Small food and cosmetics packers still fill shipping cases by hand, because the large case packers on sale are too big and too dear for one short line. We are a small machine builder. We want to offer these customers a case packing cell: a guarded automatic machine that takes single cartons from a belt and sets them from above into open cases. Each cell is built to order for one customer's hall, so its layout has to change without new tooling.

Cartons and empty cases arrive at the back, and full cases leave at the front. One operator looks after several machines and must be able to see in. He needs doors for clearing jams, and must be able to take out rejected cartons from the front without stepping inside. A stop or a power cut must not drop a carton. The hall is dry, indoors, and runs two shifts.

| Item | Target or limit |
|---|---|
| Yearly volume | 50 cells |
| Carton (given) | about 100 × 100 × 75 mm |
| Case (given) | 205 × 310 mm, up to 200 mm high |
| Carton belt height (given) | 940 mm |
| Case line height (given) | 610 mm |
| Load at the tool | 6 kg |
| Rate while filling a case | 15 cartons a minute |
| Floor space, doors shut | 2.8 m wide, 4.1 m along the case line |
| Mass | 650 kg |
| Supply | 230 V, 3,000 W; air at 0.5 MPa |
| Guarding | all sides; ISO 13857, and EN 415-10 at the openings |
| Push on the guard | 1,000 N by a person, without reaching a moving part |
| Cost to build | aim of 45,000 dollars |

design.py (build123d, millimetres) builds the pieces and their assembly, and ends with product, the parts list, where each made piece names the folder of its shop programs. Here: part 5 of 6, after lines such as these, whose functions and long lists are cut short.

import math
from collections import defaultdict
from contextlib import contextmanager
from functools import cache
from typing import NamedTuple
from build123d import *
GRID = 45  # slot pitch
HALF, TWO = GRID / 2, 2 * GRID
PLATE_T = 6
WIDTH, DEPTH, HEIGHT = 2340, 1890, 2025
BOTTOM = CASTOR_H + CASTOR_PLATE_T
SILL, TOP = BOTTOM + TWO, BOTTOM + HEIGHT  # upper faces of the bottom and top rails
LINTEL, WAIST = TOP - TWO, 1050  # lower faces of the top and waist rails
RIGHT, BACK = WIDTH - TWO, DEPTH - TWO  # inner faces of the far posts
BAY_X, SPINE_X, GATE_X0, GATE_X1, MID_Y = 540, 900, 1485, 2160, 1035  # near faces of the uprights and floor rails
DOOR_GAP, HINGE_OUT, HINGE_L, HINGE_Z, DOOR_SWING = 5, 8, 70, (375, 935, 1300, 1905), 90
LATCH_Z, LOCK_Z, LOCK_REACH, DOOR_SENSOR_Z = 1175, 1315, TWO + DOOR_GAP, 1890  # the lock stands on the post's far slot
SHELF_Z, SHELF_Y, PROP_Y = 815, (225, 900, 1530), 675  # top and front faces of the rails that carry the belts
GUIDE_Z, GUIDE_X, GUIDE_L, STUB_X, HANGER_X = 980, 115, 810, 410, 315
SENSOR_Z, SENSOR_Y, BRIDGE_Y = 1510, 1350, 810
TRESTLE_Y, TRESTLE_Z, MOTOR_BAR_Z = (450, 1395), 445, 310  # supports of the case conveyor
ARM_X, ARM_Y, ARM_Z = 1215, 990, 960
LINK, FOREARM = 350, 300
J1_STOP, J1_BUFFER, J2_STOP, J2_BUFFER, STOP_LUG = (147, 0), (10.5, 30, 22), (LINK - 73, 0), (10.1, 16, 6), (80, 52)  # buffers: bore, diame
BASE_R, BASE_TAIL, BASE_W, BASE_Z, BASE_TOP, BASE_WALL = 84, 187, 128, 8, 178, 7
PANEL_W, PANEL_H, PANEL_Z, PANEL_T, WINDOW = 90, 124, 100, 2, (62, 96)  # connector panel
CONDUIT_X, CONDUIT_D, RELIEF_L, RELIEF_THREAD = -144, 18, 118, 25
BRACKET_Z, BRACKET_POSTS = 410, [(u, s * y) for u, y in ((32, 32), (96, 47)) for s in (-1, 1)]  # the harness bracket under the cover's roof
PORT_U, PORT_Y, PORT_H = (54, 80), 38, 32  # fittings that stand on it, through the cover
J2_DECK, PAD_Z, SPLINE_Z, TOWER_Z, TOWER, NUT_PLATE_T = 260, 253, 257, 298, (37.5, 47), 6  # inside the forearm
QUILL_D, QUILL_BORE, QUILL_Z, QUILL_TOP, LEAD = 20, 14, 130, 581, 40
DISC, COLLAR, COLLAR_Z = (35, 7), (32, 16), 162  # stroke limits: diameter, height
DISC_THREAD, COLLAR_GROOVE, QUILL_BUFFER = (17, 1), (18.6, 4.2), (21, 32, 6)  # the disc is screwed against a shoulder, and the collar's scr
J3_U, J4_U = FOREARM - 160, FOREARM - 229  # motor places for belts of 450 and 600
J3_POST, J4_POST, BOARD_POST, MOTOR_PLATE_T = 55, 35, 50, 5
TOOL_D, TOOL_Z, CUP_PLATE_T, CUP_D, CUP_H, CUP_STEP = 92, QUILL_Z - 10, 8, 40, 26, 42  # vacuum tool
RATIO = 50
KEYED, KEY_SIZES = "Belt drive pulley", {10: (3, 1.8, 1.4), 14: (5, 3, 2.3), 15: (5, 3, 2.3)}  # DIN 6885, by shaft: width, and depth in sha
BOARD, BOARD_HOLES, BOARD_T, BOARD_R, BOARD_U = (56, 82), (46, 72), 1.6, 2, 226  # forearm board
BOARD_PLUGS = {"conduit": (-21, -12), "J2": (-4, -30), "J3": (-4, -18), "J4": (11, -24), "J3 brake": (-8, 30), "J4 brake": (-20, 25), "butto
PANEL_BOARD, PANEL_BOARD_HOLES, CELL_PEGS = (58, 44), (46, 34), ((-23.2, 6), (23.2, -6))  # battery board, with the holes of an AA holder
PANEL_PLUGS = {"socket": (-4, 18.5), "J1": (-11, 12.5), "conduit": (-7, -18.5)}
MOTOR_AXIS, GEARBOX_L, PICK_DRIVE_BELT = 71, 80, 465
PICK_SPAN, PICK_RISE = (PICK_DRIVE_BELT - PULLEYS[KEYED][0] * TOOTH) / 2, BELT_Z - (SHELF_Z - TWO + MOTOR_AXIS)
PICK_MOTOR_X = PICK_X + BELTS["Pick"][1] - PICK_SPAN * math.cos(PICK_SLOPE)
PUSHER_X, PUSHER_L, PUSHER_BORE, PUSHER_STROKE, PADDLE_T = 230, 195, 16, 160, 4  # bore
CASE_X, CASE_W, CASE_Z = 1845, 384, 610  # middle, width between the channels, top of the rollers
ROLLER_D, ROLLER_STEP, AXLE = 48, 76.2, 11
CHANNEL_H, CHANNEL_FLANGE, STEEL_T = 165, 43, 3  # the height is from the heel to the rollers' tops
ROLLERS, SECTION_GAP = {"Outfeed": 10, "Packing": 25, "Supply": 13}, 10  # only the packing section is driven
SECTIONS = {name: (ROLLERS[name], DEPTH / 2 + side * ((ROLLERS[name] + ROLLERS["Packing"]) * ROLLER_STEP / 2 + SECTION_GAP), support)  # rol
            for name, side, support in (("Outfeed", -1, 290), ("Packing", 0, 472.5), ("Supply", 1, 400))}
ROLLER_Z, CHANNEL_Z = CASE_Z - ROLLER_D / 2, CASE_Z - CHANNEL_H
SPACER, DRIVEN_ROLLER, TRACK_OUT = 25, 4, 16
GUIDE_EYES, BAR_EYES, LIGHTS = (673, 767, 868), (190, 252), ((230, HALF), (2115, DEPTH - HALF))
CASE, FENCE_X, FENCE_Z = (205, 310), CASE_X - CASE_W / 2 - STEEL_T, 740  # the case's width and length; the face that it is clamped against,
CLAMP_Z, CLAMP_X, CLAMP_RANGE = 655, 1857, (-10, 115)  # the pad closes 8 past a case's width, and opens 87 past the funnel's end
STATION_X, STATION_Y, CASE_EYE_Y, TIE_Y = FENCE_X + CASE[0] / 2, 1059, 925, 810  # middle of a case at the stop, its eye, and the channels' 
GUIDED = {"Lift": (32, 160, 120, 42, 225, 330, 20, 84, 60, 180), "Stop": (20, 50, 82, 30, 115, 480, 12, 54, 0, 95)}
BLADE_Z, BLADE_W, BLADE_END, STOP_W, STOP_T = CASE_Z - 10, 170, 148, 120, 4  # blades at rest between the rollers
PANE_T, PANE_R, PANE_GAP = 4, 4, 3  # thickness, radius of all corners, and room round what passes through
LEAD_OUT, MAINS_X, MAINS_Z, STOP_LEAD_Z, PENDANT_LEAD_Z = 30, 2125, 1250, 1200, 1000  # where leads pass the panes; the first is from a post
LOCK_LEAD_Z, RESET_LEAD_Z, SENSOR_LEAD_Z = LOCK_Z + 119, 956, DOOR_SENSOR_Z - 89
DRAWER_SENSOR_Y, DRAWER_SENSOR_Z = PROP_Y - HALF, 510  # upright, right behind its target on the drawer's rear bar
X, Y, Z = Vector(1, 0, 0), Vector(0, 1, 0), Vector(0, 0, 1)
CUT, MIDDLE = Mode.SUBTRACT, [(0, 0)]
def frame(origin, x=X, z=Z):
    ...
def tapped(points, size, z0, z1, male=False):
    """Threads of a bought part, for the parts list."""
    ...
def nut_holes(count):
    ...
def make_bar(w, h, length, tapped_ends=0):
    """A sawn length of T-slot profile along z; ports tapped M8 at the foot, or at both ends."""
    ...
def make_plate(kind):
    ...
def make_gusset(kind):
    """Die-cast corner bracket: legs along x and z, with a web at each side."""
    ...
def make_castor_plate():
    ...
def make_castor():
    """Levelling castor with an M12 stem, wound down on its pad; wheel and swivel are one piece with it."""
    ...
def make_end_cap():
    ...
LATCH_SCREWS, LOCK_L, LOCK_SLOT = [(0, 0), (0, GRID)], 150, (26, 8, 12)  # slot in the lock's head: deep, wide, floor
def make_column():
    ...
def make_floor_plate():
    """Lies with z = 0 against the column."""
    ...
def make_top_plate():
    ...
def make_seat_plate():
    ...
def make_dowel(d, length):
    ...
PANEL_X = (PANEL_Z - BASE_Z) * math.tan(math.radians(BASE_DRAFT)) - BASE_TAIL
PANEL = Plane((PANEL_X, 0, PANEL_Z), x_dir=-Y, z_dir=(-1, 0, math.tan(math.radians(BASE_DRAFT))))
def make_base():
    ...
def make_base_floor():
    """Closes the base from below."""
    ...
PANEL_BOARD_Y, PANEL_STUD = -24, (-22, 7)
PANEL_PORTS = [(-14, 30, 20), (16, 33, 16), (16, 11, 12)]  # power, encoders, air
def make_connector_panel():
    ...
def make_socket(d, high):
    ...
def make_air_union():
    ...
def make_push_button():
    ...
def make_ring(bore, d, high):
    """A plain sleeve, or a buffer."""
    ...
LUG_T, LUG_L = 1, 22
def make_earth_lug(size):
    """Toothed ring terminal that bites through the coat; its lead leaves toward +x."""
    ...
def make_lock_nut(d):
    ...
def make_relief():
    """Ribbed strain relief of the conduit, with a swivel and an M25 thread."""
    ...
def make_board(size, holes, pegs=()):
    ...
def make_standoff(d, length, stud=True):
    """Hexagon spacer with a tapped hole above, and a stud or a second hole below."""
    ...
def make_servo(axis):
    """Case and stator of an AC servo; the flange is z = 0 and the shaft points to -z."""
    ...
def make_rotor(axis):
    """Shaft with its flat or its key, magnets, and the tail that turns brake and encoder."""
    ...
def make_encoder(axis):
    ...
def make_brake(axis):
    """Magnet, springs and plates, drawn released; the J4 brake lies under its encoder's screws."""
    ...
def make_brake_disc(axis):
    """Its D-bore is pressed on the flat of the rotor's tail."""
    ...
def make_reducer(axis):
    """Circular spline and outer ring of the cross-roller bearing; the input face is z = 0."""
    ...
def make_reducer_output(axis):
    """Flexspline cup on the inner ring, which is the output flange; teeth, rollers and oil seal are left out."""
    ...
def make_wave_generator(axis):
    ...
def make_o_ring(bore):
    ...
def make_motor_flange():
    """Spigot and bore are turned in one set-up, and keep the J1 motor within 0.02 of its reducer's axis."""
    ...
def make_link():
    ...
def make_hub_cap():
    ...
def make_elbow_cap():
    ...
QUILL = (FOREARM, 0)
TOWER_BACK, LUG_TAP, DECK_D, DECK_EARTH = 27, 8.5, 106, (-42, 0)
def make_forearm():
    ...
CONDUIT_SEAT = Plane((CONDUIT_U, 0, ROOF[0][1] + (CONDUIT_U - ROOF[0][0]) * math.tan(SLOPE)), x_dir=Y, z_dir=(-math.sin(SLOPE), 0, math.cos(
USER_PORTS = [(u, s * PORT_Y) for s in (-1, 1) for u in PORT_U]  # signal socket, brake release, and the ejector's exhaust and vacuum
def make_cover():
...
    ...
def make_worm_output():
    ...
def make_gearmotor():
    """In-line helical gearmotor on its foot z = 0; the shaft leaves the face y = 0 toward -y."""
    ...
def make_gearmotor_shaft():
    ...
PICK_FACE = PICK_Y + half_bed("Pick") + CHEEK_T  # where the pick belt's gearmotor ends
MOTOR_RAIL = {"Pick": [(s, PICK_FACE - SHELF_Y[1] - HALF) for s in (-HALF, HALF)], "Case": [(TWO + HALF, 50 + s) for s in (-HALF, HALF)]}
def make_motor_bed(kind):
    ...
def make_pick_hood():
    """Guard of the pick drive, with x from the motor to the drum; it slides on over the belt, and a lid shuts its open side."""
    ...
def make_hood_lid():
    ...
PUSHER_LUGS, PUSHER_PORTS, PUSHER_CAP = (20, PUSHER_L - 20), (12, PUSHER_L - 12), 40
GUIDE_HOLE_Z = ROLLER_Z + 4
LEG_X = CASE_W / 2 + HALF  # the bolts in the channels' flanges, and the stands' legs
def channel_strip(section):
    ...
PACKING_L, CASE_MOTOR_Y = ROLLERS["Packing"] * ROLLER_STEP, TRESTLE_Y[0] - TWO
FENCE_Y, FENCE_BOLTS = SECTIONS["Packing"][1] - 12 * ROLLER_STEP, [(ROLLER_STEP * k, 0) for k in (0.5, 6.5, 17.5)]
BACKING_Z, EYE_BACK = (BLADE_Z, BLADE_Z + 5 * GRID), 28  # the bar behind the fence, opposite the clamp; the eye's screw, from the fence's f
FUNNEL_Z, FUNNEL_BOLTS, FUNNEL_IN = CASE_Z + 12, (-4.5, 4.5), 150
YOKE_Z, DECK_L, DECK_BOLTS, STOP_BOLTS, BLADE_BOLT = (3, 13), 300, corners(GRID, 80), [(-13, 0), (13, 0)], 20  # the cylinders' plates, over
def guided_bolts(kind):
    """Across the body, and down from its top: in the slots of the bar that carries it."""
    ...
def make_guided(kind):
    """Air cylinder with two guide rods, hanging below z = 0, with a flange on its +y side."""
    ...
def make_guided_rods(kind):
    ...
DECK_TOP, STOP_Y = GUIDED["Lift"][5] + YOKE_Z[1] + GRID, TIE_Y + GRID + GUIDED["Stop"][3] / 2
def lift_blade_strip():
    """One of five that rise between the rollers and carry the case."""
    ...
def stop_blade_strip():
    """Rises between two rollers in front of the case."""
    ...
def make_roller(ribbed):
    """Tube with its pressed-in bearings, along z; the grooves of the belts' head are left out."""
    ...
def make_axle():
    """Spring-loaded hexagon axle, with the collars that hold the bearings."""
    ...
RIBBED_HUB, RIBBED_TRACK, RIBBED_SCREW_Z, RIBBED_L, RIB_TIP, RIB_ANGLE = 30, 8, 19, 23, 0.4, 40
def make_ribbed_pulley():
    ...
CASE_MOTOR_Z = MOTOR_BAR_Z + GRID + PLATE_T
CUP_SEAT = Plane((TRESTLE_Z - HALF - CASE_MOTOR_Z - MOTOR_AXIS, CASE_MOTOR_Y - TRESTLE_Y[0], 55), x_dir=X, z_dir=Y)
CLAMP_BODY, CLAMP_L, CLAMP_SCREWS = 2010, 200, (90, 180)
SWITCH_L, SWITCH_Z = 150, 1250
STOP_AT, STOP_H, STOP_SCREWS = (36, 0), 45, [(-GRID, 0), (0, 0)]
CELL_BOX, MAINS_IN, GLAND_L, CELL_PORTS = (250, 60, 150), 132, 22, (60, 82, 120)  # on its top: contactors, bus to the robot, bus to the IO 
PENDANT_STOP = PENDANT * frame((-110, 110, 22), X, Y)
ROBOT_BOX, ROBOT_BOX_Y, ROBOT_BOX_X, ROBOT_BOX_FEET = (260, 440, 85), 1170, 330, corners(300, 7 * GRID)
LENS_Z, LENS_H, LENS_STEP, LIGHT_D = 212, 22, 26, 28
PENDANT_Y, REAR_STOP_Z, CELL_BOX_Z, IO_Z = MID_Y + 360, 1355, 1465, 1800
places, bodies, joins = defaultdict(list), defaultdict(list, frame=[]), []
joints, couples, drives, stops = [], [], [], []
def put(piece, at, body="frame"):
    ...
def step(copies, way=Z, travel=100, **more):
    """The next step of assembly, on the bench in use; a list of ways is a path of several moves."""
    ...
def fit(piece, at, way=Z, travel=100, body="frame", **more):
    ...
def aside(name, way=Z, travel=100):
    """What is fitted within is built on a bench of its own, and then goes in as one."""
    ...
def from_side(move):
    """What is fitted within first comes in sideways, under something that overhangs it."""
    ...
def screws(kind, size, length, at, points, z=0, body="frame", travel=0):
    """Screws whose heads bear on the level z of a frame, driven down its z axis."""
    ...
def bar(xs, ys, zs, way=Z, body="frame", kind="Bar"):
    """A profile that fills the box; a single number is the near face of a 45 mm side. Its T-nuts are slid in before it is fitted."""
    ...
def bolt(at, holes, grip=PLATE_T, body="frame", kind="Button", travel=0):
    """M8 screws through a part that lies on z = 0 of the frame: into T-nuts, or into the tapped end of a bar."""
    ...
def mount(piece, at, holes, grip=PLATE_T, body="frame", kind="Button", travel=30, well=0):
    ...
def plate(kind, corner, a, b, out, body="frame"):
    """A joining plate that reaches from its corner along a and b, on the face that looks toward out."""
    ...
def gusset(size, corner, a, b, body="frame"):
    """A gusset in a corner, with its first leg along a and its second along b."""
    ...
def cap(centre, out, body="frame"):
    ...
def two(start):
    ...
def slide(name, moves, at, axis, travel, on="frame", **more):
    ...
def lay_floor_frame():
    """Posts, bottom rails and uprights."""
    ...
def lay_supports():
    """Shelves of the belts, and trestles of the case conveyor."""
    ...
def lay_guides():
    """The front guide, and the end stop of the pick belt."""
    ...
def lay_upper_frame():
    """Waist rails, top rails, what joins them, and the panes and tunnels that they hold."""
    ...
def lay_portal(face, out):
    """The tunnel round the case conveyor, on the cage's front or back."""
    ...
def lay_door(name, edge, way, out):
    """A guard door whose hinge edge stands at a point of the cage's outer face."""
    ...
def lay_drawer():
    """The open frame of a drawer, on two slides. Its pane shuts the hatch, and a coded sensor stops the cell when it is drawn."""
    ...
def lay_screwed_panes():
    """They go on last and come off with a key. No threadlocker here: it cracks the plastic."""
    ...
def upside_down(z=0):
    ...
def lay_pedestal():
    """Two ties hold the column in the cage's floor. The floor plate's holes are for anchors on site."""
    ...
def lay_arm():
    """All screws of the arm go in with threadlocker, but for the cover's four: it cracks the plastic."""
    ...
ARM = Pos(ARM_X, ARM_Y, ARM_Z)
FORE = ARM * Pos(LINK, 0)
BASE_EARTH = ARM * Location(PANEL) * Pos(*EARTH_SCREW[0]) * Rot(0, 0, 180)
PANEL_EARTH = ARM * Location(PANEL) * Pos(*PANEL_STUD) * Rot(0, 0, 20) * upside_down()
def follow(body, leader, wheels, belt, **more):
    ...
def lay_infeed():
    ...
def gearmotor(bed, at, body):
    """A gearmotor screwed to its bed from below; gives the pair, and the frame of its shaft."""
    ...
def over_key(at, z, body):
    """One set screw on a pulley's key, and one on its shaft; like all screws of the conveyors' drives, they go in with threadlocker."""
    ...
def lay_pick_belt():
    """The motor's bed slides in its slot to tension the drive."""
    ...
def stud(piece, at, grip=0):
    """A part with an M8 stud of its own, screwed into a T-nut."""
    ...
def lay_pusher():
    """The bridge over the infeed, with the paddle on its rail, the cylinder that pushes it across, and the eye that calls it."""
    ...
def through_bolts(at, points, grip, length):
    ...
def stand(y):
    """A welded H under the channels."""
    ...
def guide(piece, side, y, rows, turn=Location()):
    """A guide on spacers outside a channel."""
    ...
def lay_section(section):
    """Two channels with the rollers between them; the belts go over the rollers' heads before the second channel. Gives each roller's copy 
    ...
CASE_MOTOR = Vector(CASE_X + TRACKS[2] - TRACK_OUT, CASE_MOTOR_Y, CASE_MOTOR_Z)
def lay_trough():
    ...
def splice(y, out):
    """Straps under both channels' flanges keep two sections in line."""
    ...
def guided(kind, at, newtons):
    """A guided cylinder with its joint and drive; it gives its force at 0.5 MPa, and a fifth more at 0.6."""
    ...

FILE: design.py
def lay_case_lift():
    """A bearer between the floor rails carries the lift, and the post behind the fence."""
    y, at = MID_Y + GRID, Pos(STATION_X, STATION_Y, GUIDED["Lift"][5])
    bar((GATE_X0 + TWO, GATE_X1), y, (BOTTOM, SILL))
    for x, side in ((GATE_X0 + TWO, X), (GATE_X1, -X)):
        for z in (BOTTOM + HALF, SILL - HALF):
            gusset("Small", (x, y + GRID, z), side, Y)
    back = FENCE_X - STEEL_T - GRID
    bar((back - TWO, back), y, (SILL, BACKING_Z[0] + TWO))
    gusset("Large", (back, y + HALF, SILL), X, Z)
    with aside("case lift", -Y, 100):
        body, flange = guided("Lift", at, 400)
        bar(two(STATION_X - GRID), (STATION_Y - DECK_L / 2, STATION_Y + DECK_L / 2), DECK_TOP - GRID, Z, body)
        bolt(at * upside_down(YOKE_Z[1]), DECK_BOLTS, YOKE_Z[1] - YOKE_Z[0], body)
        for s in (-BLADE_END, -ROLLER_STEP, 0, ROLLER_STEP, BLADE_END):
            way = -Y if s == BLADE_END else Y
            foot = Vector(STATION_X, STATION_Y + s, DECK_TOP)
            fit("Lift blade", frame(foot, way, way.cross(Z)), Z, 30, body)
            bolt(Pos(foot + way * BLADE_BOLT), nut_holes(2), STEEL_T, body)
    bolt(flange, guided_bolts("Lift"))


def lay_case_stop():
    """The stop stands on a bar that ties the two channels together."""
    at = frame((STATION_X, STOP_Y, GUIDED["Stop"][5]), -X, Z)
    with aside("case stop", -Z, 220):
        bar((CASE_X - 5.5 * GRID, CASE_X + 5.5 * GRID), TIE_Y, CHANNEL_Z - GRID)
        body, flange = guided("Stop", at, 155)
        bolt(flange, guided_bolts("Stop"))
        fit("Stop blade", at * frame((0, 0, YOKE_Z[1]), Y, X), Z, 30, body)
        screws("Cap", 6, 14, at, STOP_BOLTS, YOKE_Z[1] + STOP_T, body)
    bolt(Pos(CASE_X, TIE_Y + HALF, CHANNEL_Z), [(-LEG_X, 0), (LEG_X, 0)], STEEL_T)


def lay_fence():
    at = frame((FENCE_X - STEEL_T, FENCE_Y, GUIDE_HOLE_Z), Y, X)
    eye = frame((FENCE_X - EYE_BACK, CASE_EYE_Y, FENCE_Z - STEEL_T), Y, -Z)
    with aside("fence", -X, 20):
        fit("Case guide", at)
        fit("Photo eye", eye, -X, 40)  # sees a case at the stop
        through_bolts(eye * Pos(0, 0, PLATE_T), MIDDLE, PLATE_T + STEEL_T, 16)
    through_bolts(at * upside_down(), FENCE_BOLTS, 2 * STEEL_T, 16)


def lay_case_conveyor():
    foot, middle = frame(CASE_MOTOR, Y, Z), SECTIONS["Packing"][1]
    with aside("packing section", Z, 400):
        rollers, (*_, belt) = lay_section("Packing")
        lay_fence()
        guide("Inner guide", 1, middle - 8.5 * ROLLER_STEP, (-3, 3))
        lay_trough()
        lay_case_stop()
    for y in TRESTLE_Y:
        bolt(Pos(CASE_X, y + HALF, CHANNEL_Z), [(-LEG_X, 0), (LEG_X, 0)], STEEL_T)
    with aside("case drive", [X * -22, Y * -100, Z * -70, X * 700]):
        pair, shaft = gearmotor("Case motor bed", foot, "case rollers")
        hub = shaft * Pos(0, 0, TRACK_OUT - RIBBED_TRACK)
        wheel = fit("Ribbed pulley", hub, X, 40, "case rollers")
        over_key(hub, RIBBED_SCREW_Z, "case rollers")
    bolt(foot * Pos(0, 0, -PLATE_T), MOTOR_RAIL["Case"])
    fit("Pulley guard", shaft, [Z * -90, Y * -200])
    bolt(shaft * Location(CUP_SEAT), MIDDLE)
    follow(rollers[DRIVEN_ROLLER][1], "case rollers", [rollers[DRIVEN_ROLLER][0], wheel], belt)
    # The belt passes 2.5 N m of the motor's 9; the rollers with 30 kg of cases need 0.9, and run at 0.44 m/s
    drives.append({"joint": "case rollers", "by": pair, "rated": 9, "peak": 18, "speed": 1050, "brake": False})
    for section, way in (("Outfeed", -Y), ("Supply", Y)):
        _, middle, support = SECTIONS[section]
        with aside(f"{section.lower()} section", way, 1100):
            lay_section(section)
            for y in (middle - support, middle + support):
                stand(y)
            guide("Outer guide", -1, middle - (section == "Supply") * ROLLER_STEP / 2, (-4, 4))
            if section == "Outfeed":
                guide("Inner guide", 1, middle + ROLLER_STEP, (-3, 3))
            else:
                guide("Funnel", 1, middle, FUNNEL_BOLTS, frame((STEEL_T + SPACER, FUNNEL_Z - GUIDE_HOLE_Z, 0), -X, Y))
        splice(SECTIONS["Packing"][1] + way.Y * (PACKING_L + SECTION_GAP) / 2, way)


def lay_clamp():
    """The cylinder, and opposite it the bar that leads its push from the fence into the floor frame."""
    back = FENCE_X - STEEL_T
    bar((back - GRID, back), two(MID_Y), BACKING_Z)
    with from_side(X * -TWO):
        for k in range(2):
            plate("Long strap", (back - 3 * GRID, MID_Y + TWO, BACKING_Z[0] + k * GRID), X, Z, Y)
    bar((CLAMP_BODY, RIGHT), MID_Y, CLAMP_Z, -Y)
    cap((CLAMP_BODY, MID_Y + HALF, CLAMP_Z + HALF), -X)
    gusset("Tall", (RIGHT, MID_Y + HALF, CLAMP_Z), -X, -Z)
    at = Pos(CLAMP_BODY, MID_Y + HALF, CLAMP_Z + GRID)
    pair = [put("Clamp cylinder", at), put("Clamp rods", at, "case clamp")]
    step(pair, Z, 30)
    bolt(frame((CLAMP_BODY, MID_Y + GRID, CLAMP_Z + HALF), X, Y), [(x, 0) for x in CLAMP_SCREWS])
    slide("case clamp", "case clamp", at.position + Z * GRID, X, list(CLAMP_RANGE))
    drives.append({"joint": "case clamp", "by": pair, "rated": 240, "peak": 290, "speed": 300, "brake": False})  # at 0.5 and 0.6 MPa; for board its regulator is set to 0.1, and 50 N


CELL_CONTROLLER = frame((WIDTH - HALF, BACK, CELL_BOX_Z), Z, -Y)
MAINS_GLAND = CELL_CONTROLLER * frame((-CELL_BOX[0] / 2, 0, MAINS_IN), Z, -X)


def lay_controls():
    for y in (ROBOT_BOX_Y - 4 * GRID, ROBOT_BOX_Y + 3 * GRID):
        bar((TWO, BAY_X), y, (BOTTOM, SILL), -Z)
        for x, side in ((TWO, X), (BAY_X, -X)):
            gusset("Small", (x, y, SILL - HALF), side, -Y)
    at = Pos(ROBOT_BOX_X, ROBOT_BOX_Y, SILL)
    fit("Robot controller", at, Z, 5)
    with from_side(Y * 400):
        bolt(at, ROBOT_BOX_FEET)
    for point, out in (((WIDTH, HALF, 1420), X), ((0, BACK + HALF, REAR_STOP_Z), -X)):
        at = frame(point, Z, out)
        top = at * Pos(*STOP_AT, STOP_H)
        step([put("Stop box", at), put("Stop ring", top), put("Stop button", top)], out, 30)
        bolt(at, STOP_SCREWS)
    for piece, point, out in (("Reset station", (WIDTH, MID_Y + TWO - HALF, 1065), X), ("Door sensor", (WIDTH, MID_Y + HALF, DOOR_SENSOR_Z), X), ("Safety module", (RIGHT + HALF, BACK, 1800), -Y),
                              ("IO block", (GATE_X1, DEPTH - HALF, IO_Z), -X), ("Power supply", (GATE_X1, DEPTH - HALF, 1520), -X), ("Air unit", (GATE_X1 + HALF, TRESTLE_Y[1], 310), -Y),
                              ("Main switch", (RIGHT + HALF, DEPTH, SWITCH_Z), Y)):
        mount(piece, frame(point, Z, out), nut_holes(2))
    mount("Door target", frame((WIDTH, MID_Y - DOOR_GAP - HALF, DOOR_SENSOR_Z), Z, X), nut_holes(2), body="side door")
    mount("Earth lug M8", frame((WIDTH - HALF, DEPTH, SWITCH_Z - SWITCH_L), Z, Y), MIDDLE, LUG_T)
    mount("Cell controller", CELL_CONTROLLER, nut_holes(2), well=170)
    fit("Cable gland M20", MAINS_GLAND, -Z, 15)
    for x in GUIDE_EYES:
        mount("Photo eye", Pos(x, SHELF_Y[0] + GRID + HALF, GUIDE_Z + GRID), MIDDLE)
    for x in BAR_EYES:
        mount("Photo eye", frame((x, SENSOR_Y, SENSOR_Z + HALF), -X, -Y), MIDDLE)
    for x, y in LIGHTS:
        at = Pos(x, y, TOP)
        lenses = [put(f"{colour} lens", at * Pos(0, 0, LENS_Z + LENS_STEP * k)) for k, colour in enumerate(("Green", "Amber", "Red"))]
        step([stud("Stack light", at), put("Light collar", at * Pos(0, 0, 136)), *lenses], Z, 15)
    lay_screwed_panes()
    at = frame((WIDTH, PENDANT_Y, WAIST + TWO - HALF), Y, X)
    step([put("Pendant", at), put("Pendant stop ring", at * PENDANT_STOP), put("Pendant stop button", at * PENDANT_STOP)], X, 30)
    bolt(at, [(-180, 0), (180, 0)])


# Supplies
#   230 V AC from the plant through the main switch and its 16 A fuses into the cell controller, whose fused outlets feed the robot controller (10 A),
#   the three conveyor inverters (1.1 A each) and the 24 V DC, 5 A supply. Earth: a lead and a toothed lug each for cage, base, connector panel and forearm,
#   and a core in each motor's cable; the cables on the cage are sheathed. Air at 0.5 MPa comes by a hose to the air unit.
# Drives, each on its own amplifier in the robot controller, by the power cable (5 A and 15 A peak a core) and the base's power socket
#   J1 750 W, 4.4 A and 13 A peak: lead in the base. J2 400 W, 2.6 A; J3 200 W, 1.6 A; J4 100 W, 1.1 A: by the conduit and its plug to the forearm.
#   J3 and J4 brakes, 24 V, 0.3 and 0.25 A: from the controller's brake output, by the conduit and the forearm board, where the release button joins them.
#   Encoders, 5 V, 0.2 A each, made on the two boards from the controller's 24 V (1 A): J2 to J4 to the forearm board, on by the conduit
#   to the battery board, where J1 joins them, and by the encoder socket and cable to the controller. A 3.6 V cell of 2.4 Ah keeps their counts for 250 days without power.
#   Ejector, 24 V, 0.1 A: its valve and vacuum switch are the robot controller's two tool lines, by the same way.
# Signals: the cell controller is master of a fieldbus, with one cable to the robot controller and one to the IO block (24 V, 2 A),
#   the stack lights and the valves of pusher, clamp, case stop and case lift hang. The pendant works both controllers through it.
# Conveyor motors: one cable each from the cell controller.
# Stop buttons, pendant, guard locks, the sensors of door and drawer, and reset station: two channels to the safety module, and two from it to the robot controller. The arm is braked on its path,
#   then the contactors of all drives and the air's dump valve open; without power the controller shorts the motors. The arm's air is taken off ahead of the dump valve,
#   the ejector runs when it has no current, and its check valve keeps the vacuum if the air fails: no stop lets go of the load.
cables, EARTH = [], "#7ab820 plastic"  # green and yellow


def cable(d, points, at=Location(), body="frame", finish="black rubber"):
    """A cable along a run of straights, with bends of four diameters where there is room; its ties and slot clips are left out."""
    points = [(at * Pos(*p)).position for p in points]
    ways = [(b - a).normalized() for a, b in zip(points, points[1:])]
    through = [(points[0], ways[0])]
    for k, (u, v) in enumerate(zip(ways, ways[1:]), 1):
        room = [(points[j] - points[k]).length * (0.9 if j in (0, len(ways)) else 0.48) for j in (k - 1, k + 1)]
        reach = min(*room, max(4 * d * math.tan(math.radians(u.get_angle(v)) / 2), 2 * d))
        through += [(points[k] - u * reach, u), (points[k] + v * reach, v)]
    cables.append({"d": d, "finish": finish, "through": [[body, list(p), list(way)] for p, way in through + [(points[-1], ways[-1])]]})


def loop(d, finish, *stations):
    """A cable that hangs free between bodies; stations are body, point and direction in the arm's coordinates."""
    cables.append({"d": d, "finish": finish, "through": [[body, list(ARM.position + point), list(way)] for body, point, way in stations]})

def lay_arm_cables():
    out, mouth = CONDUIT_SEAT.z_dir, CONDUIT_SEAT.origin + X * LINK
    foot = Vector(CONDUIT_X, 0, BASE_TOP)
    # The conduit hangs free between its two reliefs; its crown is listed on the link, which it follows
    loop(CONDUIT_D, "black plastic", ("frame", foot - Z * 11, Z), ("frame", foot + Z * RELIEF_L, Z), ("frame", foot + Z * 205, Z), ("link", Vector(92, 0, 597), X),
         ("forearm", mouth + out * RELIEF_L, -out), ("forearm", mouth - out * 11.5, -out))
    inner, top = PANEL_X + 7, BASE_TOP - 11
    cable(5, [(inner, 17, 126), (-140, 17, 118), (-90, -44, 64), (-7, -44, 64)], ARM)  # J1 power
    header = {name: (PANEL_X + 23, -x, PANEL_Z + PANEL_BOARD_Y - y) for name, (x, y) in PANEL_PLUGS.items()}
    cable(4, [header["J1"], (-135, 25, 72), (-100, 30, 41), (-62, 36, 41), (-36, 44, 41), (-6, 42, 41)], ARM)  # J1 encoder
    cable(7, [(inner, 12, 133), (CONDUIT_X, 4, 133), (CONDUIT_X, 4, top)], ARM)  # J2 to J4 power, brake
    cable(4, [(inner, -16, 133), (-122, -22, 128), (-122, -14, 60), header["socket"]], ARM)  # encoder socket to battery board
    cable(4, [header["conduit"], (CONDUIT_X + 5, -3, 94), (CONDUIT_X + 5, -3, top)], ARM)  # J2 to J4 encoders
    cable(4, [(inner, -16, 111), (CONDUIT_X - 3, -5, 111), (CONDUIT_X - 3, -5, top)], ARM, finish="blue plastic")  # tool air
    cable(3, [(inner, 14, 138), (CONDUIT_X - 4, 12, 138), (CONDUIT_X - 6, 2, 150), (CONDUIT_X - 6, 2, top)], ARM, finish=EARTH)
    stud_ = [tuple(PANEL.from_local_coords(p)) for p in ((4, 16, -4), (5, 19, -26), (-12, 27, -26), (-12, 27, -7))]
    cable(2.5, [tuple((PANEL_EARTH * Pos(LUG_L, 0, 3)).position - ARM.position), *stud_], ARM, finish=EARTH)  # earth of the panel
    deck, fitting = PAD_Z + BOARD_POST + BOARD_T + 6, BRACKET_Z + STEEL_T - 9
    plug = lambda name, high: [(BOARD_U + BOARD_PLUGS[name][0], BOARD_PLUGS[name][1], level) for level in (high, deck)]
    pin = lambda y, down: [tuple(CONDUIT_SEAT.from_local_coords((y, down, -SOCKET_END - far))) for far in (0, 10)]
    for d, points in (
            (4, [*pin(10, 5), (0, 35, 366), (0, 35, 334)]),  # J2 power
            (4, [*pin(4, -1), (22, 12, 367), (40, 20, 358), (54, 33, 352), (100, 34, 352), (118, 34, 359), (J3_U - 7, 34, 359)]),  # J3 power
            (3, [*pin(5, -9), (26, 14, 379), (44, 25, 379), (J4_U - 7, 25, 379)]),  # J4 power
            (5, [*pin(-6, -2), (22, -12, 368), (40, -20, 360), (56, -34, 356), (175, -37, 356), *plug("conduit", 345)]),  # encoders, brakes and tool lines to the board
            (3, [(6, -31, 349), (16, -33, 349), (26, -44, 348), (50, -46, 347), (84, -38, 346), (110, -39, 345), (170, -44, 345), *plug("J2", 340)]),  # J2 encoder
            (3, [(J3_U + 6, -31, 402), (185, -31, 398), *plug("J3", 360)]),  # J3 encoder
            (3, [(J4_U + 6, -22, 416), (92, -24, 419), (116, -34, 418), (130, -43, 400), (180, -43, 384), *plug("J4", 350)]),  # J4 encoder
            (3, [(J3_U + 28, 0, 384), (200, 8, 380), *plug("J3 brake", 350)]),
            (3, [(J4_U + 13, 13, 401), (104, 28, 398), (125, 40, 392), (180, 40, 384), *plug("J4 brake", 350)]),
            (3, [(PORT_U[1] + 10, 36, 378), (110, 38, 378), (175, 44, 372), *plug("ejector", 345)]),
            (3, [(*USER_PORTS[1], fitting), (*USER_PORTS[1], 382), (110, -39, 378), (178, -38, 374), (205, 0, 368), *plug("button", 355)]),  # brake release button
            (3, [(*USER_PORTS[0], fitting), (*USER_PORTS[0], 372), (110, -37, 366), (200, -34, 364), *plug("signal", 345)])):  # signal socket
        cable(d, points, FORE, "forearm")
    cable(4, [*pin(11, -5), (10, 28, 378), (22, 42, 380), (PORT_U[0] - 10, 41, 380)], FORE, "forearm", "blue plastic")  # air to the ejector
    back, low = DECK_EARTH[0], J2_DECK + 3
    cable(3, [*pin(-2, 10), (-22, 14, 364), (back + 4, 26, 352), (back + 4, 36, 300), (back, 36, low), (back, LUG_L, low)], FORE, "forearm", EARTH)
    tip, (u, y), port = LINK + FOREARM, USER_PORTS[3], BRACKET_Z + STEEL_T + PORT_H  # the tool's vacuum: along the back of the cover, up behind the quill and down its bore
    loop(HOSE_D, "clear", ("forearm", Vector(LINK + u, y, port), Z), ("forearm", Vector(LINK + u + 6, y + 40, port), -Z), ("forearm", Vector(LINK + 150, 76, 385), X),
         ("forearm", Vector(tip - 70, 66, 365), X), ("forearm", Vector(tip - 12, 60, 415), Z), ("forearm", Vector(tip - 12, 60, 520), Z),
         ("quill", Vector(tip, 0, QUILL_TOP + 25), -Z), ("quill", Vector(tip, 0, QUILL_Z + FITTING_H), -Z))


def lay_cell_cables():
    """Clipped behind the bars and under the floor rails."""
    low, air = BOTTOM - 9, "blue plastic"

    def trunk(lane, start):
        """From a device on the rear right post, down beside it and out under the floor rails."""
        x, y = RIGHT - HALF, 1774 - 14 * lane
        return [start, (*start[:2], 1260 + 8 * lane), (x, y, 1200), (x, y, low)], y

    def feed(d, lane, start, x, *rest):
        down, y = trunk(lane, start)
        cable(d, [*down, (x, y, low), *rest])

    outlet = lambda k: (WIDTH - HALF, 1785 - 20 * k, 1328)
    x, y, reach = RIGHT + HALF, DEPTH + 35, SWITCH_L / 2 + 14
    cable(10, [(x, 2400, 5), (x, 1990, 5), (x, DEPTH + 18, 170), (x, DEPTH + 18, 1030), (x, y, 1100), (x, y, SWITCH_Z - reach)])  # mains
    inlet = (MAINS_GLAND * Pos(0, 0, GLAND_L)).position
    cable(10, [(x, y, SWITCH_Z + reach), (x, y, 1385), (2200, y, 1385), (MAINS_X, DEPTH + 55, MAINS_Z), (MAINS_X, 1760, MAINS_Z), (2240, inlet.Y, MAINS_Z), (inlet.X, inlet.Y, MAINS_Z), inlet])  # switched mains
    lug = Vector(WIDTH - HALF, DEPTH + 3, SWITCH_Z - SWITCH_L + LUG_L)
    cable(4, [(x + 24, DEPTH + 14, SWITCH_Z - SWITCH_L / 2), (x + 24, DEPTH + 14, 1160), lug + Z * 14, lug], finish=EARTH)  # earth of the cage
    lug = (BASE_EARTH * Pos(LUG_L, 0, 3)).position
    cable(4, [(472, 1040, 285), (560, 1040, 285), (660, 1180, 215), (ARM_X - 50, 1180, 215), (ARM_X - 50, 1142, 260), (ARM_X - 50, 1142, lug.Z), (lug.X, 1142, lug.Z), lug], finish=EARTH)  # earth of the arm
    cable(8, [(2130, 2400, 4), (2130, 1640, 4), (2228, 1480, 4), (2228, 1480, 230), (2275, 1375, 290), (2275, 1375, 350), (GATE_X1 + HALF + 35, 1375, 350)], finish=air)  # air from the plant
    feed(8, 0, outlet(0), 516, (516, 1080, low), (516, 1080, 285), (472, 1080, 285))  # robot controller's supply
    feed(7, 1, outlet(1), 120, (120, 1130, low), (120, 1130, 389), (32, 1120, 389), (32, 1064, 389))  # infeed motor
    inlet = GEARBOX_L + 138  # of a gearmotor's terminal box, behind its face
    feed(7, 2, outlet(2), 880, (880, 760, low), (880, 760, 590), (880, PICK_FACE - inlet, 590), *[(PICK_MOTOR_X + 92, PICK_FACE - inlet, z) for z in (670, 742)])  # pick motor
    feed(7, 3, outlet(3), 1900, (1900, CASE_MOTOR_Y - 92, low), *[(CASE_MOTOR.X - inlet, CASE_MOTOR_Y - 92, z) for z in (low, CASE_MOTOR_Z + 17)])  # case motor
    above = lambda k, rise: [(WIDTH - HALF, BACK - CELL_PORTS[k], 1602 + z) for z in (0, rise)]
    for lane, start, x, y, z in ((4, above(1, 28), 528, 920, 285), (5, [(RIGHT + HALF + 10, 1752, z) for z in (1712, 1660)], 504, 935, 255)):  # bus and safety line to the robot controller
        down = [(RIGHT - HALF, 1774 - 14 * lane, level) for level in (start[1][2], low)]
        cable(6, [*start, *down, (x, down[0][1], low), (x, y, low), (x, y, z), (x, 1000, z), (472, 1000, z)])
    for d, y, lane, port in ((12, 1280, 0, PANEL_PORTS[0]), (8, 1335, 1, PANEL_PORTS[1])):  # arm power, arm encoders
        end = ARM.position + PANEL.from_local_coords((*port[:2], PANEL_T + 3 + port[2] / 2))
        x, back = ARM_X - 20 + 30 * lane, ARM_Y + 152 + 18 * lane
        cable(d, [(490, y, 267), (560, y, 267), (660, y, 215), (x, y, 215), (x, back, 215), (x, back, end.Z), (end.X - 55 - 25 * lane, back, end.Z), (end.X - 55 - 25 * lane, end.Y, end.Z), tuple(end)])
    end = ARM.position + PANEL.from_local_coords((*PANEL_PORTS[2][:2], PANEL_T + 9))
    valves = lambda k: (GATE_X1 - 12.5, 1385 - 8 * k, 260)
    cable(4, [valves(0), (2120, 1385, 260), (2120, 1360, 205), (1260, 1360, 205), (1260, 1140, 205), (1260, 1140, end.Z), (980, 1140, end.Z), (980, end.Y, end.Z), tuple(end)], finish=air)  # tool
    for k, x in enumerate((CLAMP_BODY + 40, CLAMP_BODY + CLAMP_L - 25)):  # clamp
        top = CLAMP_Z + GRID + TWO + 12
        cable(4, [valves(k + 1), (2110 - 8 * k, 1377 - 8 * k, 260), (2110 - 8 * k, 1140, 260), (2232 - 8 * k, 1100, 260), (2232 - 8 * k, 1100, top + 25 + 8 * k), (x, MID_Y + HALF, top + 25 + 8 * k), (x, MID_Y + HALF, top)], finish=air)
    for k, (kind, y, lower) in enumerate((kind, y, lower) for kind, y in (("Lift", STATION_Y), ("Stop", STOP_Y)) for lower in (0, 1)):  # case lift and case stop
        _, _, wide, _, _, top, *_, port = GUIDED[kind]
        x, back, z = 1900 + 10 * k, 1385 - 8 * k, top - (port if lower else 20)
        cable(4, [(GATE_X1 - 12.5, back, 274), (x, back, 274), (x, y, 274), (x, y, z), (STATION_X + wide / 2 + 12, y, z)], finish=air)
    for k, port in enumerate(PUSHER_PORTS):  # pusher
        s, x, z = 8 * k, PUSHER_X + port, ROD_Z - 31
        cable(4, [(GATE_X1 - 12.5, 1385 - s, 250), (2130, 1385 - s, 250), (2130, 1385 - s, low), (2130, 1690 - s, low), (104 + s, 1690 - s, low), (104 + s, 1690 - s, z), (104 + s, 760 - s, z),
                  (x, 760 - s, z), (x, ROD_Y - 5, z)], finish=air)
    safety, io = (RIGHT + HALF, BACK - 30, 1698), (GATE_X1 - 35, DEPTH - HALF, 1712)
    cable(6, [safety, (*safety[:2], 1665), *above(0, 28)[::-1]])  # contactors
    cable(6, [(GATE_X1 - 35, DEPTH - HALF, 1441), (GATE_X1 - 35, DEPTH - HALF, 1390), (2240, 1780, 1390), (WIDTH - 52.5, 1760, 1390)])  # 24 V supply
    cable(6, [io, (*io[:2], 1585)])  # the IO block's supply
    cable(5, [(GATE_X1 - 55, DEPTH - 12, 1712), (GATE_X1 - 55, DEPTH - 12, 1650), (GATE_X1 - 85, 1815, 1620), (2140, 1815, 1000), (2140, 1815, 320), (2115, 1500, 320), (2115, 1375, 320), (GATE_X1 - 12.5, 1375, 320)])  # valves
    lock, past = LOCK_Z + LOCK_L / 2 + 14, MID_Y + TWO + LEAD_OUT
    for y, z, x, level in ((MID_Y + TWO - HALF, lock, 24, LOCK_LEAD_Z), (MID_Y + TWO - HALF, 986, 30, RESET_LEAD_Z), (MID_Y + HALF, 1831, 6, SENSOR_LEAD_Z)):  # guard lock, reset station, door sensor
        cable(5, [(WIDTH + x, y, z), (WIDTH + x, y, level), (WIDTH + 30, past, level), (2280, past, level), (2270, 1600, level), (2262, 1700, 1640 + x), (RIGHT + 10, 1750, 1680), (RIGHT + 10, 1750, 1712)])
    x, y = SPINE_X + GRID + PLATE_T + 6, DRAWER_SENSOR_Y
    cable(5, [(x, y, DRAWER_SENSOR_Z - 59), (x, y, 400), (860, y, 400), (860, y, low), (860, 1640, low), (RIGHT - HALF, 1640, low), (RIGHT - HALF, 1640, 1725),
              (RIGHT - HALF, 1750, 1725), (RIGHT + 2.5, 1750, 1725)])  # drawer sensor
    cable(6, [(WIDTH + 25, PENDANT_Y, WAIST + 49.5), *[(x, y, PENDANT_LEAD_Z) for x, y in ((WIDTH + 25, PENDANT_Y), (2280, PENDANT_Y), (2280, 1705))], (2280, 1705, 1290), outlet(4)[:2] + (1290,), outlet(4)])  # pendant
    rail = lambda k: LINTEL + 20 + 9 * k
    gap = TWO + DOOR_GAP / 2
    cable(4, [(WIDTH + 22, HALF, 1341), (WIDTH + 22, HALF, 1290), (WIDTH + 22, gap, 1235), (2240, gap, 1235), (2240, 100, 1400), (2240, 100, rail(0)), (2240, 1770, rail(0)), (2240, 1770, 1860), (RIGHT + 2.5, 1770, 1860)])  # front stop
    for d, start, rest, k in ((5, [(-22, BACK + HALF, 1276), (-22, BACK + HALF, 1240), (-30, BACK - LEAD_OUT, STOP_LEAD_Z), (60, BACK - LEAD_OUT, STOP_LEAD_Z), (102, 1780, STOP_LEAD_Z)], [(102, 1780, rail(1))], 1),  # rear stop
                              (5, [(BAY_X + HALF, DEPTH + 24, lock), *[(x, y, LOCK_LEAD_Z) for x, y in ((BAY_X + HALF, DEPTH + 24), (BAY_X - LEAD_OUT, DEPTH + 24), (BAY_X - LEAD_OUT, BACK - 9), (BAY_X + GRID, BACK - 9))]],
                               [(BAY_X + GRID, BACK - 9, rail(2))], 2)):  # rear lock
        cable(d, [*start, *rest, (2230 - 8 * k, 1780, rail(k)), (2230 - 8 * k, 1780, 1840 - 20 * k), (RIGHT + 2.5, 1780, 1840 - 20 * k)])
    hub = lambda k: [(GATE_X1 - 22 - 32 * (k % 2), 1790, rail(4 + k)), (GATE_X1 - 22 - 32 * (k % 2), 1790, 1794 - 32 * (k // 2)), (GATE_X1 - 22 - 32 * (k % 2), DEPTH - HALF - 30, 1794 - 32 * (k // 2))]
    cable(4, [(LIGHTS[0][0], HALF + 16, TOP + 3), (LIGHTS[0][0], 104, TOP + 3), (LIGHTS[0][0], 104, rail(4)), (2138, 104, rail(4)), *hub(0)])  # stack lights
    cable(4, [(LIGHTS[1][0], DEPTH - HALF - 16, TOP + 3), (2106, 1790, TOP + 3), *hub(1)[1:]])
    x, _, z = hub(4)[2]
    cable(6, [*above(2, 40), (x, BACK - CELL_PORTS[2], 1642), (x, BACK - CELL_PORTS[2], z), hub(4)[2]])  # bus to the IO block
    spot = (100, 1400, SENSOR_Z + HALF)
    cable(6, [spot, (100, 1400, rail(6)), (100, 1790, rail(6)), *hub(2)])
    lead = lambda at, side: [(at * Pos(side * out, 14.5, 16)).position for out in (16, 34)]
    case_eye, hanger_eye, *eyes = places["Photo eye"]
    for k, at in enumerate(eyes[:len(GUIDE_EYES)]):  # on the front guide
        start, turn = lead(at, -1)
        y = SHELF_Y[0] + GRID + 14 - 4 * k
        cable(3, [start, turn, (turn.X, y, turn.Z), (98, y, turn.Z), (98, 1400, turn.Z), spot])
    for k, at in enumerate(eyes[len(GUIDE_EYES):]):  # over the infeed
        start, turn = lead(at, 1)
        z = SENSOR_Z - 20 - 4 * k
        cable(3, [start, turn, (turn.X, turn.Y, z), (turn.X, 1420, z), (120, 1420, z), spot])
    start, turn = lead(hanger_eye, 1)
    cable(3, [start, turn, (100, turn.Y, turn.Z), (100, 1400, turn.Z), spot])
    start, turn = lead(case_eye, 1)
    cable(3, [start, turn, (1585, turn.Y, turn.Z), (1585, turn.Y, low), (1585, 1660, low), (2215, 1660, low), (2215, 1660, 720), (2196, 1770, 720), (2196, 1770, hub(3)[1][2]), (hub(3)[1][0], 1770, hub(3)[1][2]), hub(3)[2]])


def with_ways_in(order, parts):
    """Where a piece would start from a spot that is closed in on all six sides, its way begins with a move from the side."""
    boxes = {name: (list(box.min), list(box.max)) for name, box in parts}
    moved = lambda box, v: tuple([c + d for c, d in zip(corner, v)] for corner in box)
    span = lambda many: ([min(b[0][k] for b in many) for k in range(3)], [max(b[1][k] for b in many) for k in range(3)])
    meets = lambda a, b: all(a[0][k] < b[1][k] + 0.5 and b[0][k] < a[1][k] + 0.5 for k in range(3))
    clear = lambda box, v, there: not any(meets(sweep, b) for sweep in [span([box, moved(box, v)])] for b in there)
    sides, groups = (Z, -Y, Y, X, -X, -Z), {}

    def bench(steps):
        there, done = [], []
        for s in steps:
            if "group" in s:
                inner, groups["@" + s["group"]] = bench([t for t in s["steps"] if t["put"]])
                done.append({**s, "steps": inner})
                continue
            new = [b for name in s["put"] for b in groups.get(name) or [boxes[name]]]
            if "from" in s:
                way, box = Vector(s["from"]), span(new)
                is_open = lambda v: any(clear(moved(box, v), side * 9000, there) for side in sides)
                if not is_open(way * s["travel"]):
                    others = [b for b in there if not meets(box, b)]
                    ways = ((out, side * far) for more in (0, 30, 70, 120) for out in [way * (s["travel"] + more)] if clear(box, out, others)
                            for far in (0, 40, 80, 150, 300) for side in sides if clear(moved(box, out), side * far, there) and is_open(out + side * far))
                    s = next(({"put": s["put"], "path": [list(v) for v in path if v.length]} for path in ways), s)
            done.append(s)
            there += new
        return done, there

    return bench(order)[0]


lay_floor_frame()
lay_supports()
lay_pedestal()
lay_infeed()
lay_pick_belt()
lay_guides()
lay_case_lift()
lay_case_conveyor()
lay_clamp()
lay_arm()
lay_upper_frame()
lay_pusher()
lay_drawer()
lay_portal(0, -Y)
lay_portal(DEPTH, Y)
lay_door("side door", Vector(WIDTH, TWO + DOOR_GAP), Y, X)
lay_door("rear door", Vector(GATE_X0 - DOOR_GAP, DEPTH), -X, Y)
lay_controls()
lay_arm_cables()
lay_cell_cables()

TEAL, DYED, YELLOW = "#44605f paint", "#44605f anodised", "#c9ba1c paint"
J1_REDUCER, J2_REDUCER = (f"strain wave reducer with cross-roller bearing, size {size}, {RATIO}:1" for size in (32, 20))
GUARD_LOCK = "guard lock 24 V 6 W with handle unit and escape release, holds 1400 N"
QUILL_SET = f"ball screw spline {QUILL_D} x {LEAD}, rotary nuts"


def made(folder, material, finish, **more):
    return {"folder": folder, "material": material, "finish": finish, **more}


def bought(name, finish, material, grams, **more):
    return {"bought": name, "finish": finish, "material": material, "grams": grams, **more}


def gasket(length):
    return bought(f"clip-on panel gasket for slot 10 and a pane of {PANE_T}, {length} long", "black rubber", "rubber EPDM", length // 10)


def over(x, y, turn=0):
    """The joints that bring the tool over a point of the cell, turned by so much."""
    reach = Vector(x - ARM_X, y - ARM_Y)
    elbow = -math.acos((reach.length ** 2 - LINK ** 2 - FOREARM ** 2) / (2 * LINK * FOREARM))
    shoulder = math.atan2(reach.Y, reach.X) - math.atan2(FOREARM * math.sin(elbow), LINK + FOREARM * math.cos(elbow))
    j1, j2 = round(math.degrees(shoulder)), round(math.degrees(elbow))
    return {"J1": j1, "J2": j2, "J4": turn - j1 - j2}


TOOL_POINT = (FORE * Pos(*QUILL, TOOL_Z - CUP_PLATE_T - CUP_H)).position


def male(size, z0, z1):
    return tapped(MIDDLE, size, z0, z1, True)


if __name__ == "__main__":
    assembly = Compound(children=[
        *[at * make_bar(45, 45, 180) for at in places["Bar 45x45x180"]],  # Bar 45x45x180
        *[at * make_bar(45, 45, 225) for at in places["Bar 45x45x225"]],  # Bar 45x45x225
        *[at * make_bar(45, 45, 240) for at in places["Bar 45x45x240"]],  # Bar 45x45x240
        *[at * make_bar(45, 45, 250) for at in places["Bar 45x45x250"]],  # Bar 45x45x250
        *[at * make_bar(45, 45, 360) for at in places["Bar 45x45x360"]],  # Bar 45x45x360
        *[at * make_bar(45, 45, 405) for at in places["Bar 45x45x405"]],  # Bar 45x45x405
        *[at * make_bar(45, 45, 420) for at in places["Bar 45x45x420"]],  # Bar 45x45x420
        *[at * make_bar(45, 45, 450) for at in places["Bar 45x45x450"]],  # Bar 45x45x450
        *[at * make_bar(45, 45, 495) for at in places["Bar 45x45x495"]],  # Bar 45x45x495
        *[at * make_bar(45, 45, 585) for at in places["Bar 45x45x585"]],  # Bar 45x45x585
        *[at * make_bar(45, 45, 607.5) for at in places["Bar 45x45x607.5"]],  # Bar 45x45x607.5
        *[at * make_bar(45, 45, 620) for at in places["Bar 45x45x620"]],  # Bar 45x45x620
        *[at * make_bar(45, 45, 630) for at in places["Bar 45x45x630"]],  # Bar 45x45x630
        *[at * make_bar(45, 45, 675) for at in places["Bar 45x45x675"]],  # Bar 45x45x675
        *[at * make_bar(45, 45, 755) for at in places["Bar 45x45x755"]],  # Bar 45x45x755
        *[at * make_bar(45, 45, 785) for at in places["Bar 45x45x785"]],  # Bar 45x45x785
        *[at * make_bar(45, 45, 810) for at in places["Bar 45x45x810"]],  # Bar 45x45x810
        *[at * make_bar(45, 45, 845) for at in places["Bar 45x45x845"]],  # Bar 45x45x845
        *[at * make_bar(45, 45, 945) for at in places["Bar 45x45x945"]],  # Bar 45x45x945
        *[at * make_bar(45, 45, 1710) for at in places["Bar 45x45x1710"]],  # Bar 45x45x1710
        *[at * make_bar(45, 45, 1835) for at in places["Bar 45x45x1835"]],  # Bar 45x45x1835
        *[at * make_bar(45, 45, 1880) for at in places["Bar 45x45x1880"]],  # Bar 45x45x1880
        *[at * make_bar(45, 90, 225) for at in places["Bar 45x90x225"]],  # Bar 45x90x225
        *[at * make_bar(45, 90, 300) for at in places["Bar 45x90x300"]],  # Bar 45x90x300
        *[at * make_bar(45, 90, 450) for at in places["Bar 45x90x450"]],  # Bar 45x90x450
        *[at * make_bar(45, 90, 495) for at in places["Bar 45x90x495"]],  # Bar 45x90x495
        *[at * make_bar(45, 90, 585) for at in places["Bar 45x90x585"]],  # Bar 45x90x585
        *[at * make_bar(45, 90, 675) for at in places["Bar 45x90x675"]],  # Bar 45x90x675
        *[at * make_bar(45, 90, 755) for at in places["Bar 45x90x755"]],  # Bar 45x90x755
        *[at * make_bar(45, 90, 845) for at in places["Bar 45x90x845"]],  # Bar 45x90x845
        *[at * make_bar(45, 90, 855) for at in places["Bar 45x90x855"]],  # Bar 45x90x855
        *[at * make_bar(45, 90, 1395) for at in places["Bar 45x90x1395"]],  # Bar 45x90x1395
        *[at * make_bar(45, 90, 1710) for at in places["Bar 45x90x1710"]],  # Bar 45x90x1710
        *[at * make_bar(45, 90, 1755) for at in places["Bar 45x90x1755"]],  # Bar 45x90x1755
        *[at * make_bar(45, 90, 1800) for at in places["Bar 45x90x1800"]],  # Bar 45x90x1800
        *[at * make_bar(45, 90, 1935) for at in places["Bar 45x90x1935"]],  # Bar 45x90x1935
        *[at * make_bar(90, 90, 675) for at in places["Bar 90x90x675"]],  # Bar 90x90x675
        *[at * make_bar(90, 90, 1395) for at in places["Bar 90x90x1395"]],  # Bar 90x90x1395
        *[at * make_bar(90, 90, 1710) for at in places["Bar 90x90x1710"]],  # Bar 90x90x1710
        *[at * make_bar(90, 90, 1800) for at in places["Bar 90x90x1800"]],  # Bar 90x90x1800
        *[at * make_bar(90, 90, 1845) for at in places["Bar 90x90x1845"]],  # Bar 90x90x1845
        *[at * make_bar(90, 90, 2160) for at in places["Bar 90x90x2160"]],  # Bar 90x90x2160
        *[at * make_bar(45, 45, 945, 1) for at in places["Leg 45x45x945"]],  # Leg 45x45x945
        *[at * make_bar(90, 90, 1935, 2) for at in places["Post 90x90x1935"]],  # Post 90x90x1935
        *[at * make_bar(90, 90, 2025, 2) for at in places["Post 90x90x2025"]],  # Post 90x90x2025
        *[at * make_plate("Corner plate") for at in places["Corner plate"]],  # Corner plate
        *[at * make_plate("Square plate") for at in places["Square plate"]],  # Square plate
        *[at * make_gusset("Small gusset") for at in places["Small gusset"]],  # Small gusset
        *[at * make_gusset("Tall gusset") for at in places["Tall gusset"]],  # Tall gusset
        *[at * make_castor_plate() for at in places["Castor plate"]],  # Castor plate
        *[at * make_castor() for at in places["Castor"]],  # Castor
        *[at * make_plate("Short strap") for at in places["Short strap"]],  # Short strap
        *[at * make_plate("Long strap") for at in places["Long strap"]],  # Long strap
        *[at * make_column() for at in places["Column"]],  # Column
        *[at * make_floor_plate() for at in places["Floor plate"]],  # Floor plate
        *[at * make_top_plate() for at in places["Top plate"]],  # Top plate
        *[at * make_seat_plate() for at in places["Seat plate"]],  # Seat plate
        *[at * make_dowel(6, 20) for at in places["Dowel 6x20"]],  # Dowel 6x20
        *[at * make_base() for at in places["Base"]],  # Base
        *[at * make_motor_flange() for at in places["J1 motor flange"]],  # J1 motor flange
        *[at * make_o_ring(70) for at in places["O-ring 70x2"]],  # O-ring 70x2
        *[at * make_servo("J1") for at in places["J1 servo"]],  # J1 servo
        *[at * make_rotor("J1") for at in places["J1 rotor"]],  # J1 rotor
        *[at * make_encoder("J1") for at in places["J1 encoder"]],  # J1 encoder
        *[at * make_wave_generator("J1") for at in places["J1 wave generator"]],  # J1 wave generator
        *[at * make_o_ring(100) for at in places["O-ring 100x2"]],  # O-ring 100x2
        *[at * make_reducer("J1") for at in places["J1 reducer"]],  # J1 reducer
        *[at * make_reducer_output("J1") for at in places["J1 flexspline"]],  # J1 flexspline
        *[at * make_relief() for at in places["Conduit relief"]],  # Conduit relief
        *[at * make_connector_panel() for at in places["Connector panel"]],  # Connector panel
        *[at * make_socket(20, 13) for at in places["Power socket"]],  # Power socket
        *[at * make_lock_nut(20) for at in places["Lock nut M20"]],  # Lock nut M20
        *[at * make_socket(16, 11) for at in places["Encoder socket"]],  # Encoder socket
        *[at * make_lock_nut(16) for at in places["Lock nut M16"]],  # Lock nut M16
        *[at * make_air_union() for at in places["Air union"]],  # Air union
        *[at * make_lock_nut(12) for at in places["Lock nut M12"]],  # Lock nut M12
        *[at * make_standoff(3, 15, False) for at in places["Standoff M3x15"]],  # Standoff M3x15
        *[at * make_board(PANEL_BOARD, PANEL_BOARD_HOLES, CELL_PEGS) for at in places["Battery board"]],  # Battery board
        *[at * make_earth_lug(5) for at in places["Earth lug M5"]],  # Earth lug M5
        *[at * make_base_floor() for at in places["Base floor"]],  # Base floor
        *[at * make_link() for at in places["Link"]],  # Link
        *[at * make_ring(*J1_BUFFER) for at in places["J1 buffer"]],  # J1 buffer
        *[at * make_ring(*J2_BUFFER) for at in places["J2 buffer"]],  # J2 buffer
        *[at * make_hub_cap() for at in places["Hub cap"]],  # Hub cap
        *[at * make_forearm() for at in places["Forearm"]],  # Forearm
        *[at * make_dowel(4, 12) for at in places["Dowel 4x12"]],  # Dowel 4x12
        *[at * make_o_ring(50) for at in places["O-ring 50x2"]],  # O-ring 50x2
        *[at * make_servo("J2") for at in places["J2 servo"]],  # J2 servo
        *[at * make_rotor("J2") for at in places["J2 rotor"]],  # J2 rotor
        *[at * make_encoder("J2") for at in places["J2 encoder"]],  # J2 encoder
        *[at * make_wave_generator("J2") for at in places["J2 wave generator"]],  # J2 wave generator
        *[at * make_o_ring(58) for at in places["O-ring 58x2"]],  # O-ring 58x2
        *[at * make_reducer("J2") for at in places["J2 reducer"]],  # J2 reducer
        *[at * make_reducer_output("J2") for at in places["J2 flexspline"]],  # J2 flexspline
        *[at * make_nut_bearing(False) for at in places["Spline nut bearing"]],  # Spline nut bearing
        *[at * make_spline_nut() for at in places["Spline nut"]],  # Spline nut
        *[at * make_pulley("Spline nut pulley") for at in places["Spline nut pulley"]],  # Spline nut pulley
        *[at * make_toothed_belt("Turn motor pulley", "Spline nut pulley", FOREARM - J4_U) for at in places["Turn belt"]],  # Turn belt

        *[at * make_nut_plate() for at in places["Nut plate"]],  # Nut plate
        *[at * make_nut_bearing(True) for at in places["Screw nut bearing"]],  # Screw nut bearing
        *[at * make_screw_nut() for at in places["Screw nut"]],  # Screw nut
        *[at * make_quill() for at in places["Quill"]],  # Quill
        *[at * make_ring(*QUILL_BUFFER) for at in places["Quill buffer"]],  # Quill buffer
        *[at * make_toothed_belt("Lift motor pulley", "Screw nut pulley", FOREARM - J3_U) for at in places["Lift belt"]],  # Lift belt
        *[at * make_pulley("Screw nut pulley") for at in places["Screw nut pulley"]],  # Screw nut pulley
        *[at * make_standoff(5, 35) for at in places["Standoff M5x35"]],  # Standoff M5x35
        *[at * make_servo_plate("J4") for at in places["J4 motor plate"]],  # J4 motor plate
        *[at * make_servo("J4") for at in places["J4 servo"]],  # J4 servo
        *[at * make_rotor("J4") for at in places["J4 rotor"]],  # J4 rotor
        *[at * make_brake("J4") for at in places["J4 brake"]],  # J4 brake
        *[at * make_brake_disc("J4") for at in places["J4 brake disc"]],  # J4 brake disc
        *[at * make_encoder("J4") for at in places["J4 encoder"]],  # J4 encoder
        *[at * make_pulley("Turn motor pulley") for at in places["Turn motor pulley"]],  # Turn motor pulley
        *[at * make_standoff(5, 55) for at in places["Standoff M5x55"]],  # Standoff M5x55
        *[at * make_servo_plate("J3") for at in places["J3 motor plate"]],  # J3 motor plate
        *[at * make_servo("J3") for at in places["J3 servo"]],  # J3 servo
        *[at * make_rotor("J3") for at in places["J3 rotor"]],  # J3 rotor
        *[at * make_brake("J3") for at in places["J3 brake"]],  # J3 brake
        *[at * make_brake_disc("J3") for at in places["J3 brake disc"]],  # J3 brake disc
        *[at * make_encoder("J3") for at in places["J3 encoder"]],  # J3 encoder
        *[at * make_pulley("Lift motor pulley") for at in places["Lift motor pulley"]],  # Lift motor pulley
        *[at * make_standoff(3, 50) for at in places["Standoff M3x50"]],  # Standoff M3x50
        *[at * make_board(BOARD, BOARD_HOLES) for at in places["Forearm board"]],  # Forearm board
        *[at * make_standoff(5, 150) for at in places["Standoff M5x150"]],  # Standoff M5x150
        *[at * make_sheet(harness_sheet) for at in places["Harness bracket"]],  # Harness bracket
        *[at * make_harness_socket() for at in places["Harness socket"]],  # Harness socket
        *[at * make_ejector() for at in places["Ejector"]],  # Ejector
        *[at * make_cover() for at in places["Cover"]],  # Cover
        *[at * make_conduit_plate() for at in places["Conduit plate"]],  # Conduit plate
        *[at * make_harness_plug() for at in places["Harness plug"]],  # Harness plug
        *[at * make_socket(12, PORT_H) for at in places["Signal socket"]],  # Signal socket
        *[at * make_push_button() for at in places["Brake release button"]],  # Brake release button
        *[at * make_collar(*DISC, DISC_THREAD[0]) for at in places["Top collar"]],  # Top collar
        *[at * make_collar(*COLLAR, QUILL_D + 0.02) for at in places["Lower collar"]],  # Lower collar
        *[at * make_elbow_cap() for at in places["Elbow cap"]],  # Elbow cap
        *[at * make_tool_hub() for at in places["Tool hub"]],  # Tool hub
        *[at * make_tool_clamp() for at in places["Tool clamp"]],  # Tool clamp
        *[at * make_rotary_fitting() for at in places["Rotary fitting"]],  # Rotary fitting
        *[at * make_cup_plate() for at in places["Cup plate"]],  # Cup plate
        *[at * make_cup() for at in places["Suction cup"]],  # Suction cup
        *[at * make_strip(saddle_strip) for at in places["Saddle"]],  # Saddle
        *[at * make_strip(bed_strip, "Infeed") for at in places["Infeed bed"]],  # Infeed bed
        *[at * make_drum("Infeed head drum") for at in places["Infeed head drum"]],  # Infeed head drum
        *[at * make_bearing_ring(False) for at in places["Bearing inner ring"]],  # Bearing inner ring
        *[at * make_bearing_ring(True) for at in places["Bearing outer ring"]],  # Bearing outer ring
        *[at * make_drum("Infeed drum") for at in places["Infeed drum"]],  # Infeed drum
        *[at * make_drum("Infeed drive drum") for at in places["Infeed drive drum"]],  # Infeed drive drum
        *[at * make_belt("Infeed") for at in places["Infeed belt"]],  # Infeed belt
        *[at * make_cheek("end", 1) for at in places["Right end plate"]],  # Right end plate
        *[at * make_cheek("end", -1) for at in places["Left end plate"]],  # Left end plate
        *[at * make_cheek("tail", 1) for at in places["Right tail plate"]],  # Right tail plate
        *[at * make_cheek("tail", -1) for at in places["Left tail plate"]],  # Left tail plate
        *[at * make_cheek("drive") for at in places["Drive plate"]],  # Drive plate
        *[at * make_take_up_block() for at in places["Take-up block"]],  # Take-up block
        *[at * make_key("Infeed drive drum") for at in places["Long key"]],  # Long key
        *[at * make_worm_motor() for at in places["Worm gearmotor"]],  # Worm gearmotor
        *[at * make_worm_output() for at in places["Worm gearmotor output"]],  # Worm gearmotor output
        *[at * make_sheet(gate_sheet) for at in places["Infeed stop"]],  # Infeed stop
        *[at * make_strip(dead_plate_strip) for at in places["Dead plate"]],  # Dead plate
        *[at * make_motor_bed("Pick") for at in places["Pick motor bed"]],  # Pick motor bed
        *[at * make_gearmotor() for at in places["Gearmotor"]],  # Gearmotor
        *[at * make_gearmotor_shaft() for at in places["Gearmotor shaft"]],  # Gearmotor shaft
        *[at * make_pulley("Belt drive pulley") for at in places["Belt drive pulley"]],  # Belt drive pulley
        *[at * make_pulley_flange() for at in places["Pulley flange"]],  # Pulley flange
        *[at * make_strip(bed_strip, "Pick") for at in places["Pick bed"]],  # Pick bed
        *[at * make_drum("Pick tail drum") for at in places["Pick tail drum"]],  # Pick tail drum
        *[at * make_drum("Pick drive drum") for at in places["Pick drive drum"]],  # Pick drive drum
        *[at * make_belt("Pick") for at in places["Pick belt"]],  # Pick belt
        *[at * make_key("Pick drive drum") for at in places["Short key"]],  # Short key
        *[at * make_strip(foot_strip, "Low") for at in places["Low belt foot"]],  # Low belt foot
        *[at * make_strip(foot_strip, "Tall") for at in places["Tall belt foot"]],  # Tall belt foot
        *[at * make_toothed_belt(KEYED, KEYED, PICK_SPAN) for at in places["Pick drive belt"]],  # Pick drive belt
        *[at * make_pick_hood() for at in places["Pick drive hood"]],  # Pick drive hood
        *[at * make_hood_lid() for at in places["Hood lid"]],  # Hood lid
        *[at * make_end_cap() for at in places["End cap"]],  # End cap
        *[at * make_gusset("Large gusset") for at in places["Large gusset"]],  # Large gusset
        *[at * make_guided("Lift") for at in places["Lift cylinder"]],  # Lift cylinder
        *[at * make_guided_rods("Lift") for at in places["Lift rods"]],  # Lift rods
        *[at * make_strip(lift_blade_strip) for at in places["Lift blade"]],  # Lift blade
        *[at * make_guided("Stop") for at in places["Stop cylinder"]],  # Stop cylinder
        *[at * make_guided_rods("Stop") for at in places["Stop rods"]],  # Stop rods
        *[at * make_strip(stop_blade_strip) for at in places["Stop blade"]],  # Stop blade
        *[at * make_motor_bed("Case") for at in places["Case motor bed"]],  # Case motor bed
        *[at * make_ribbed_pulley() for at in places["Ribbed pulley"]],  # Ribbed pulley
        *[at * make_strip(channel_strip, "Packing") for at in places["Packing channel"]],  # Packing channel
        *[at * make_roller(True) for at in places["Ribbed roller"]],  # Ribbed roller
        *[at * make_axle() for at in places["Ribbed roller axle"]],  # Ribbed roller axle
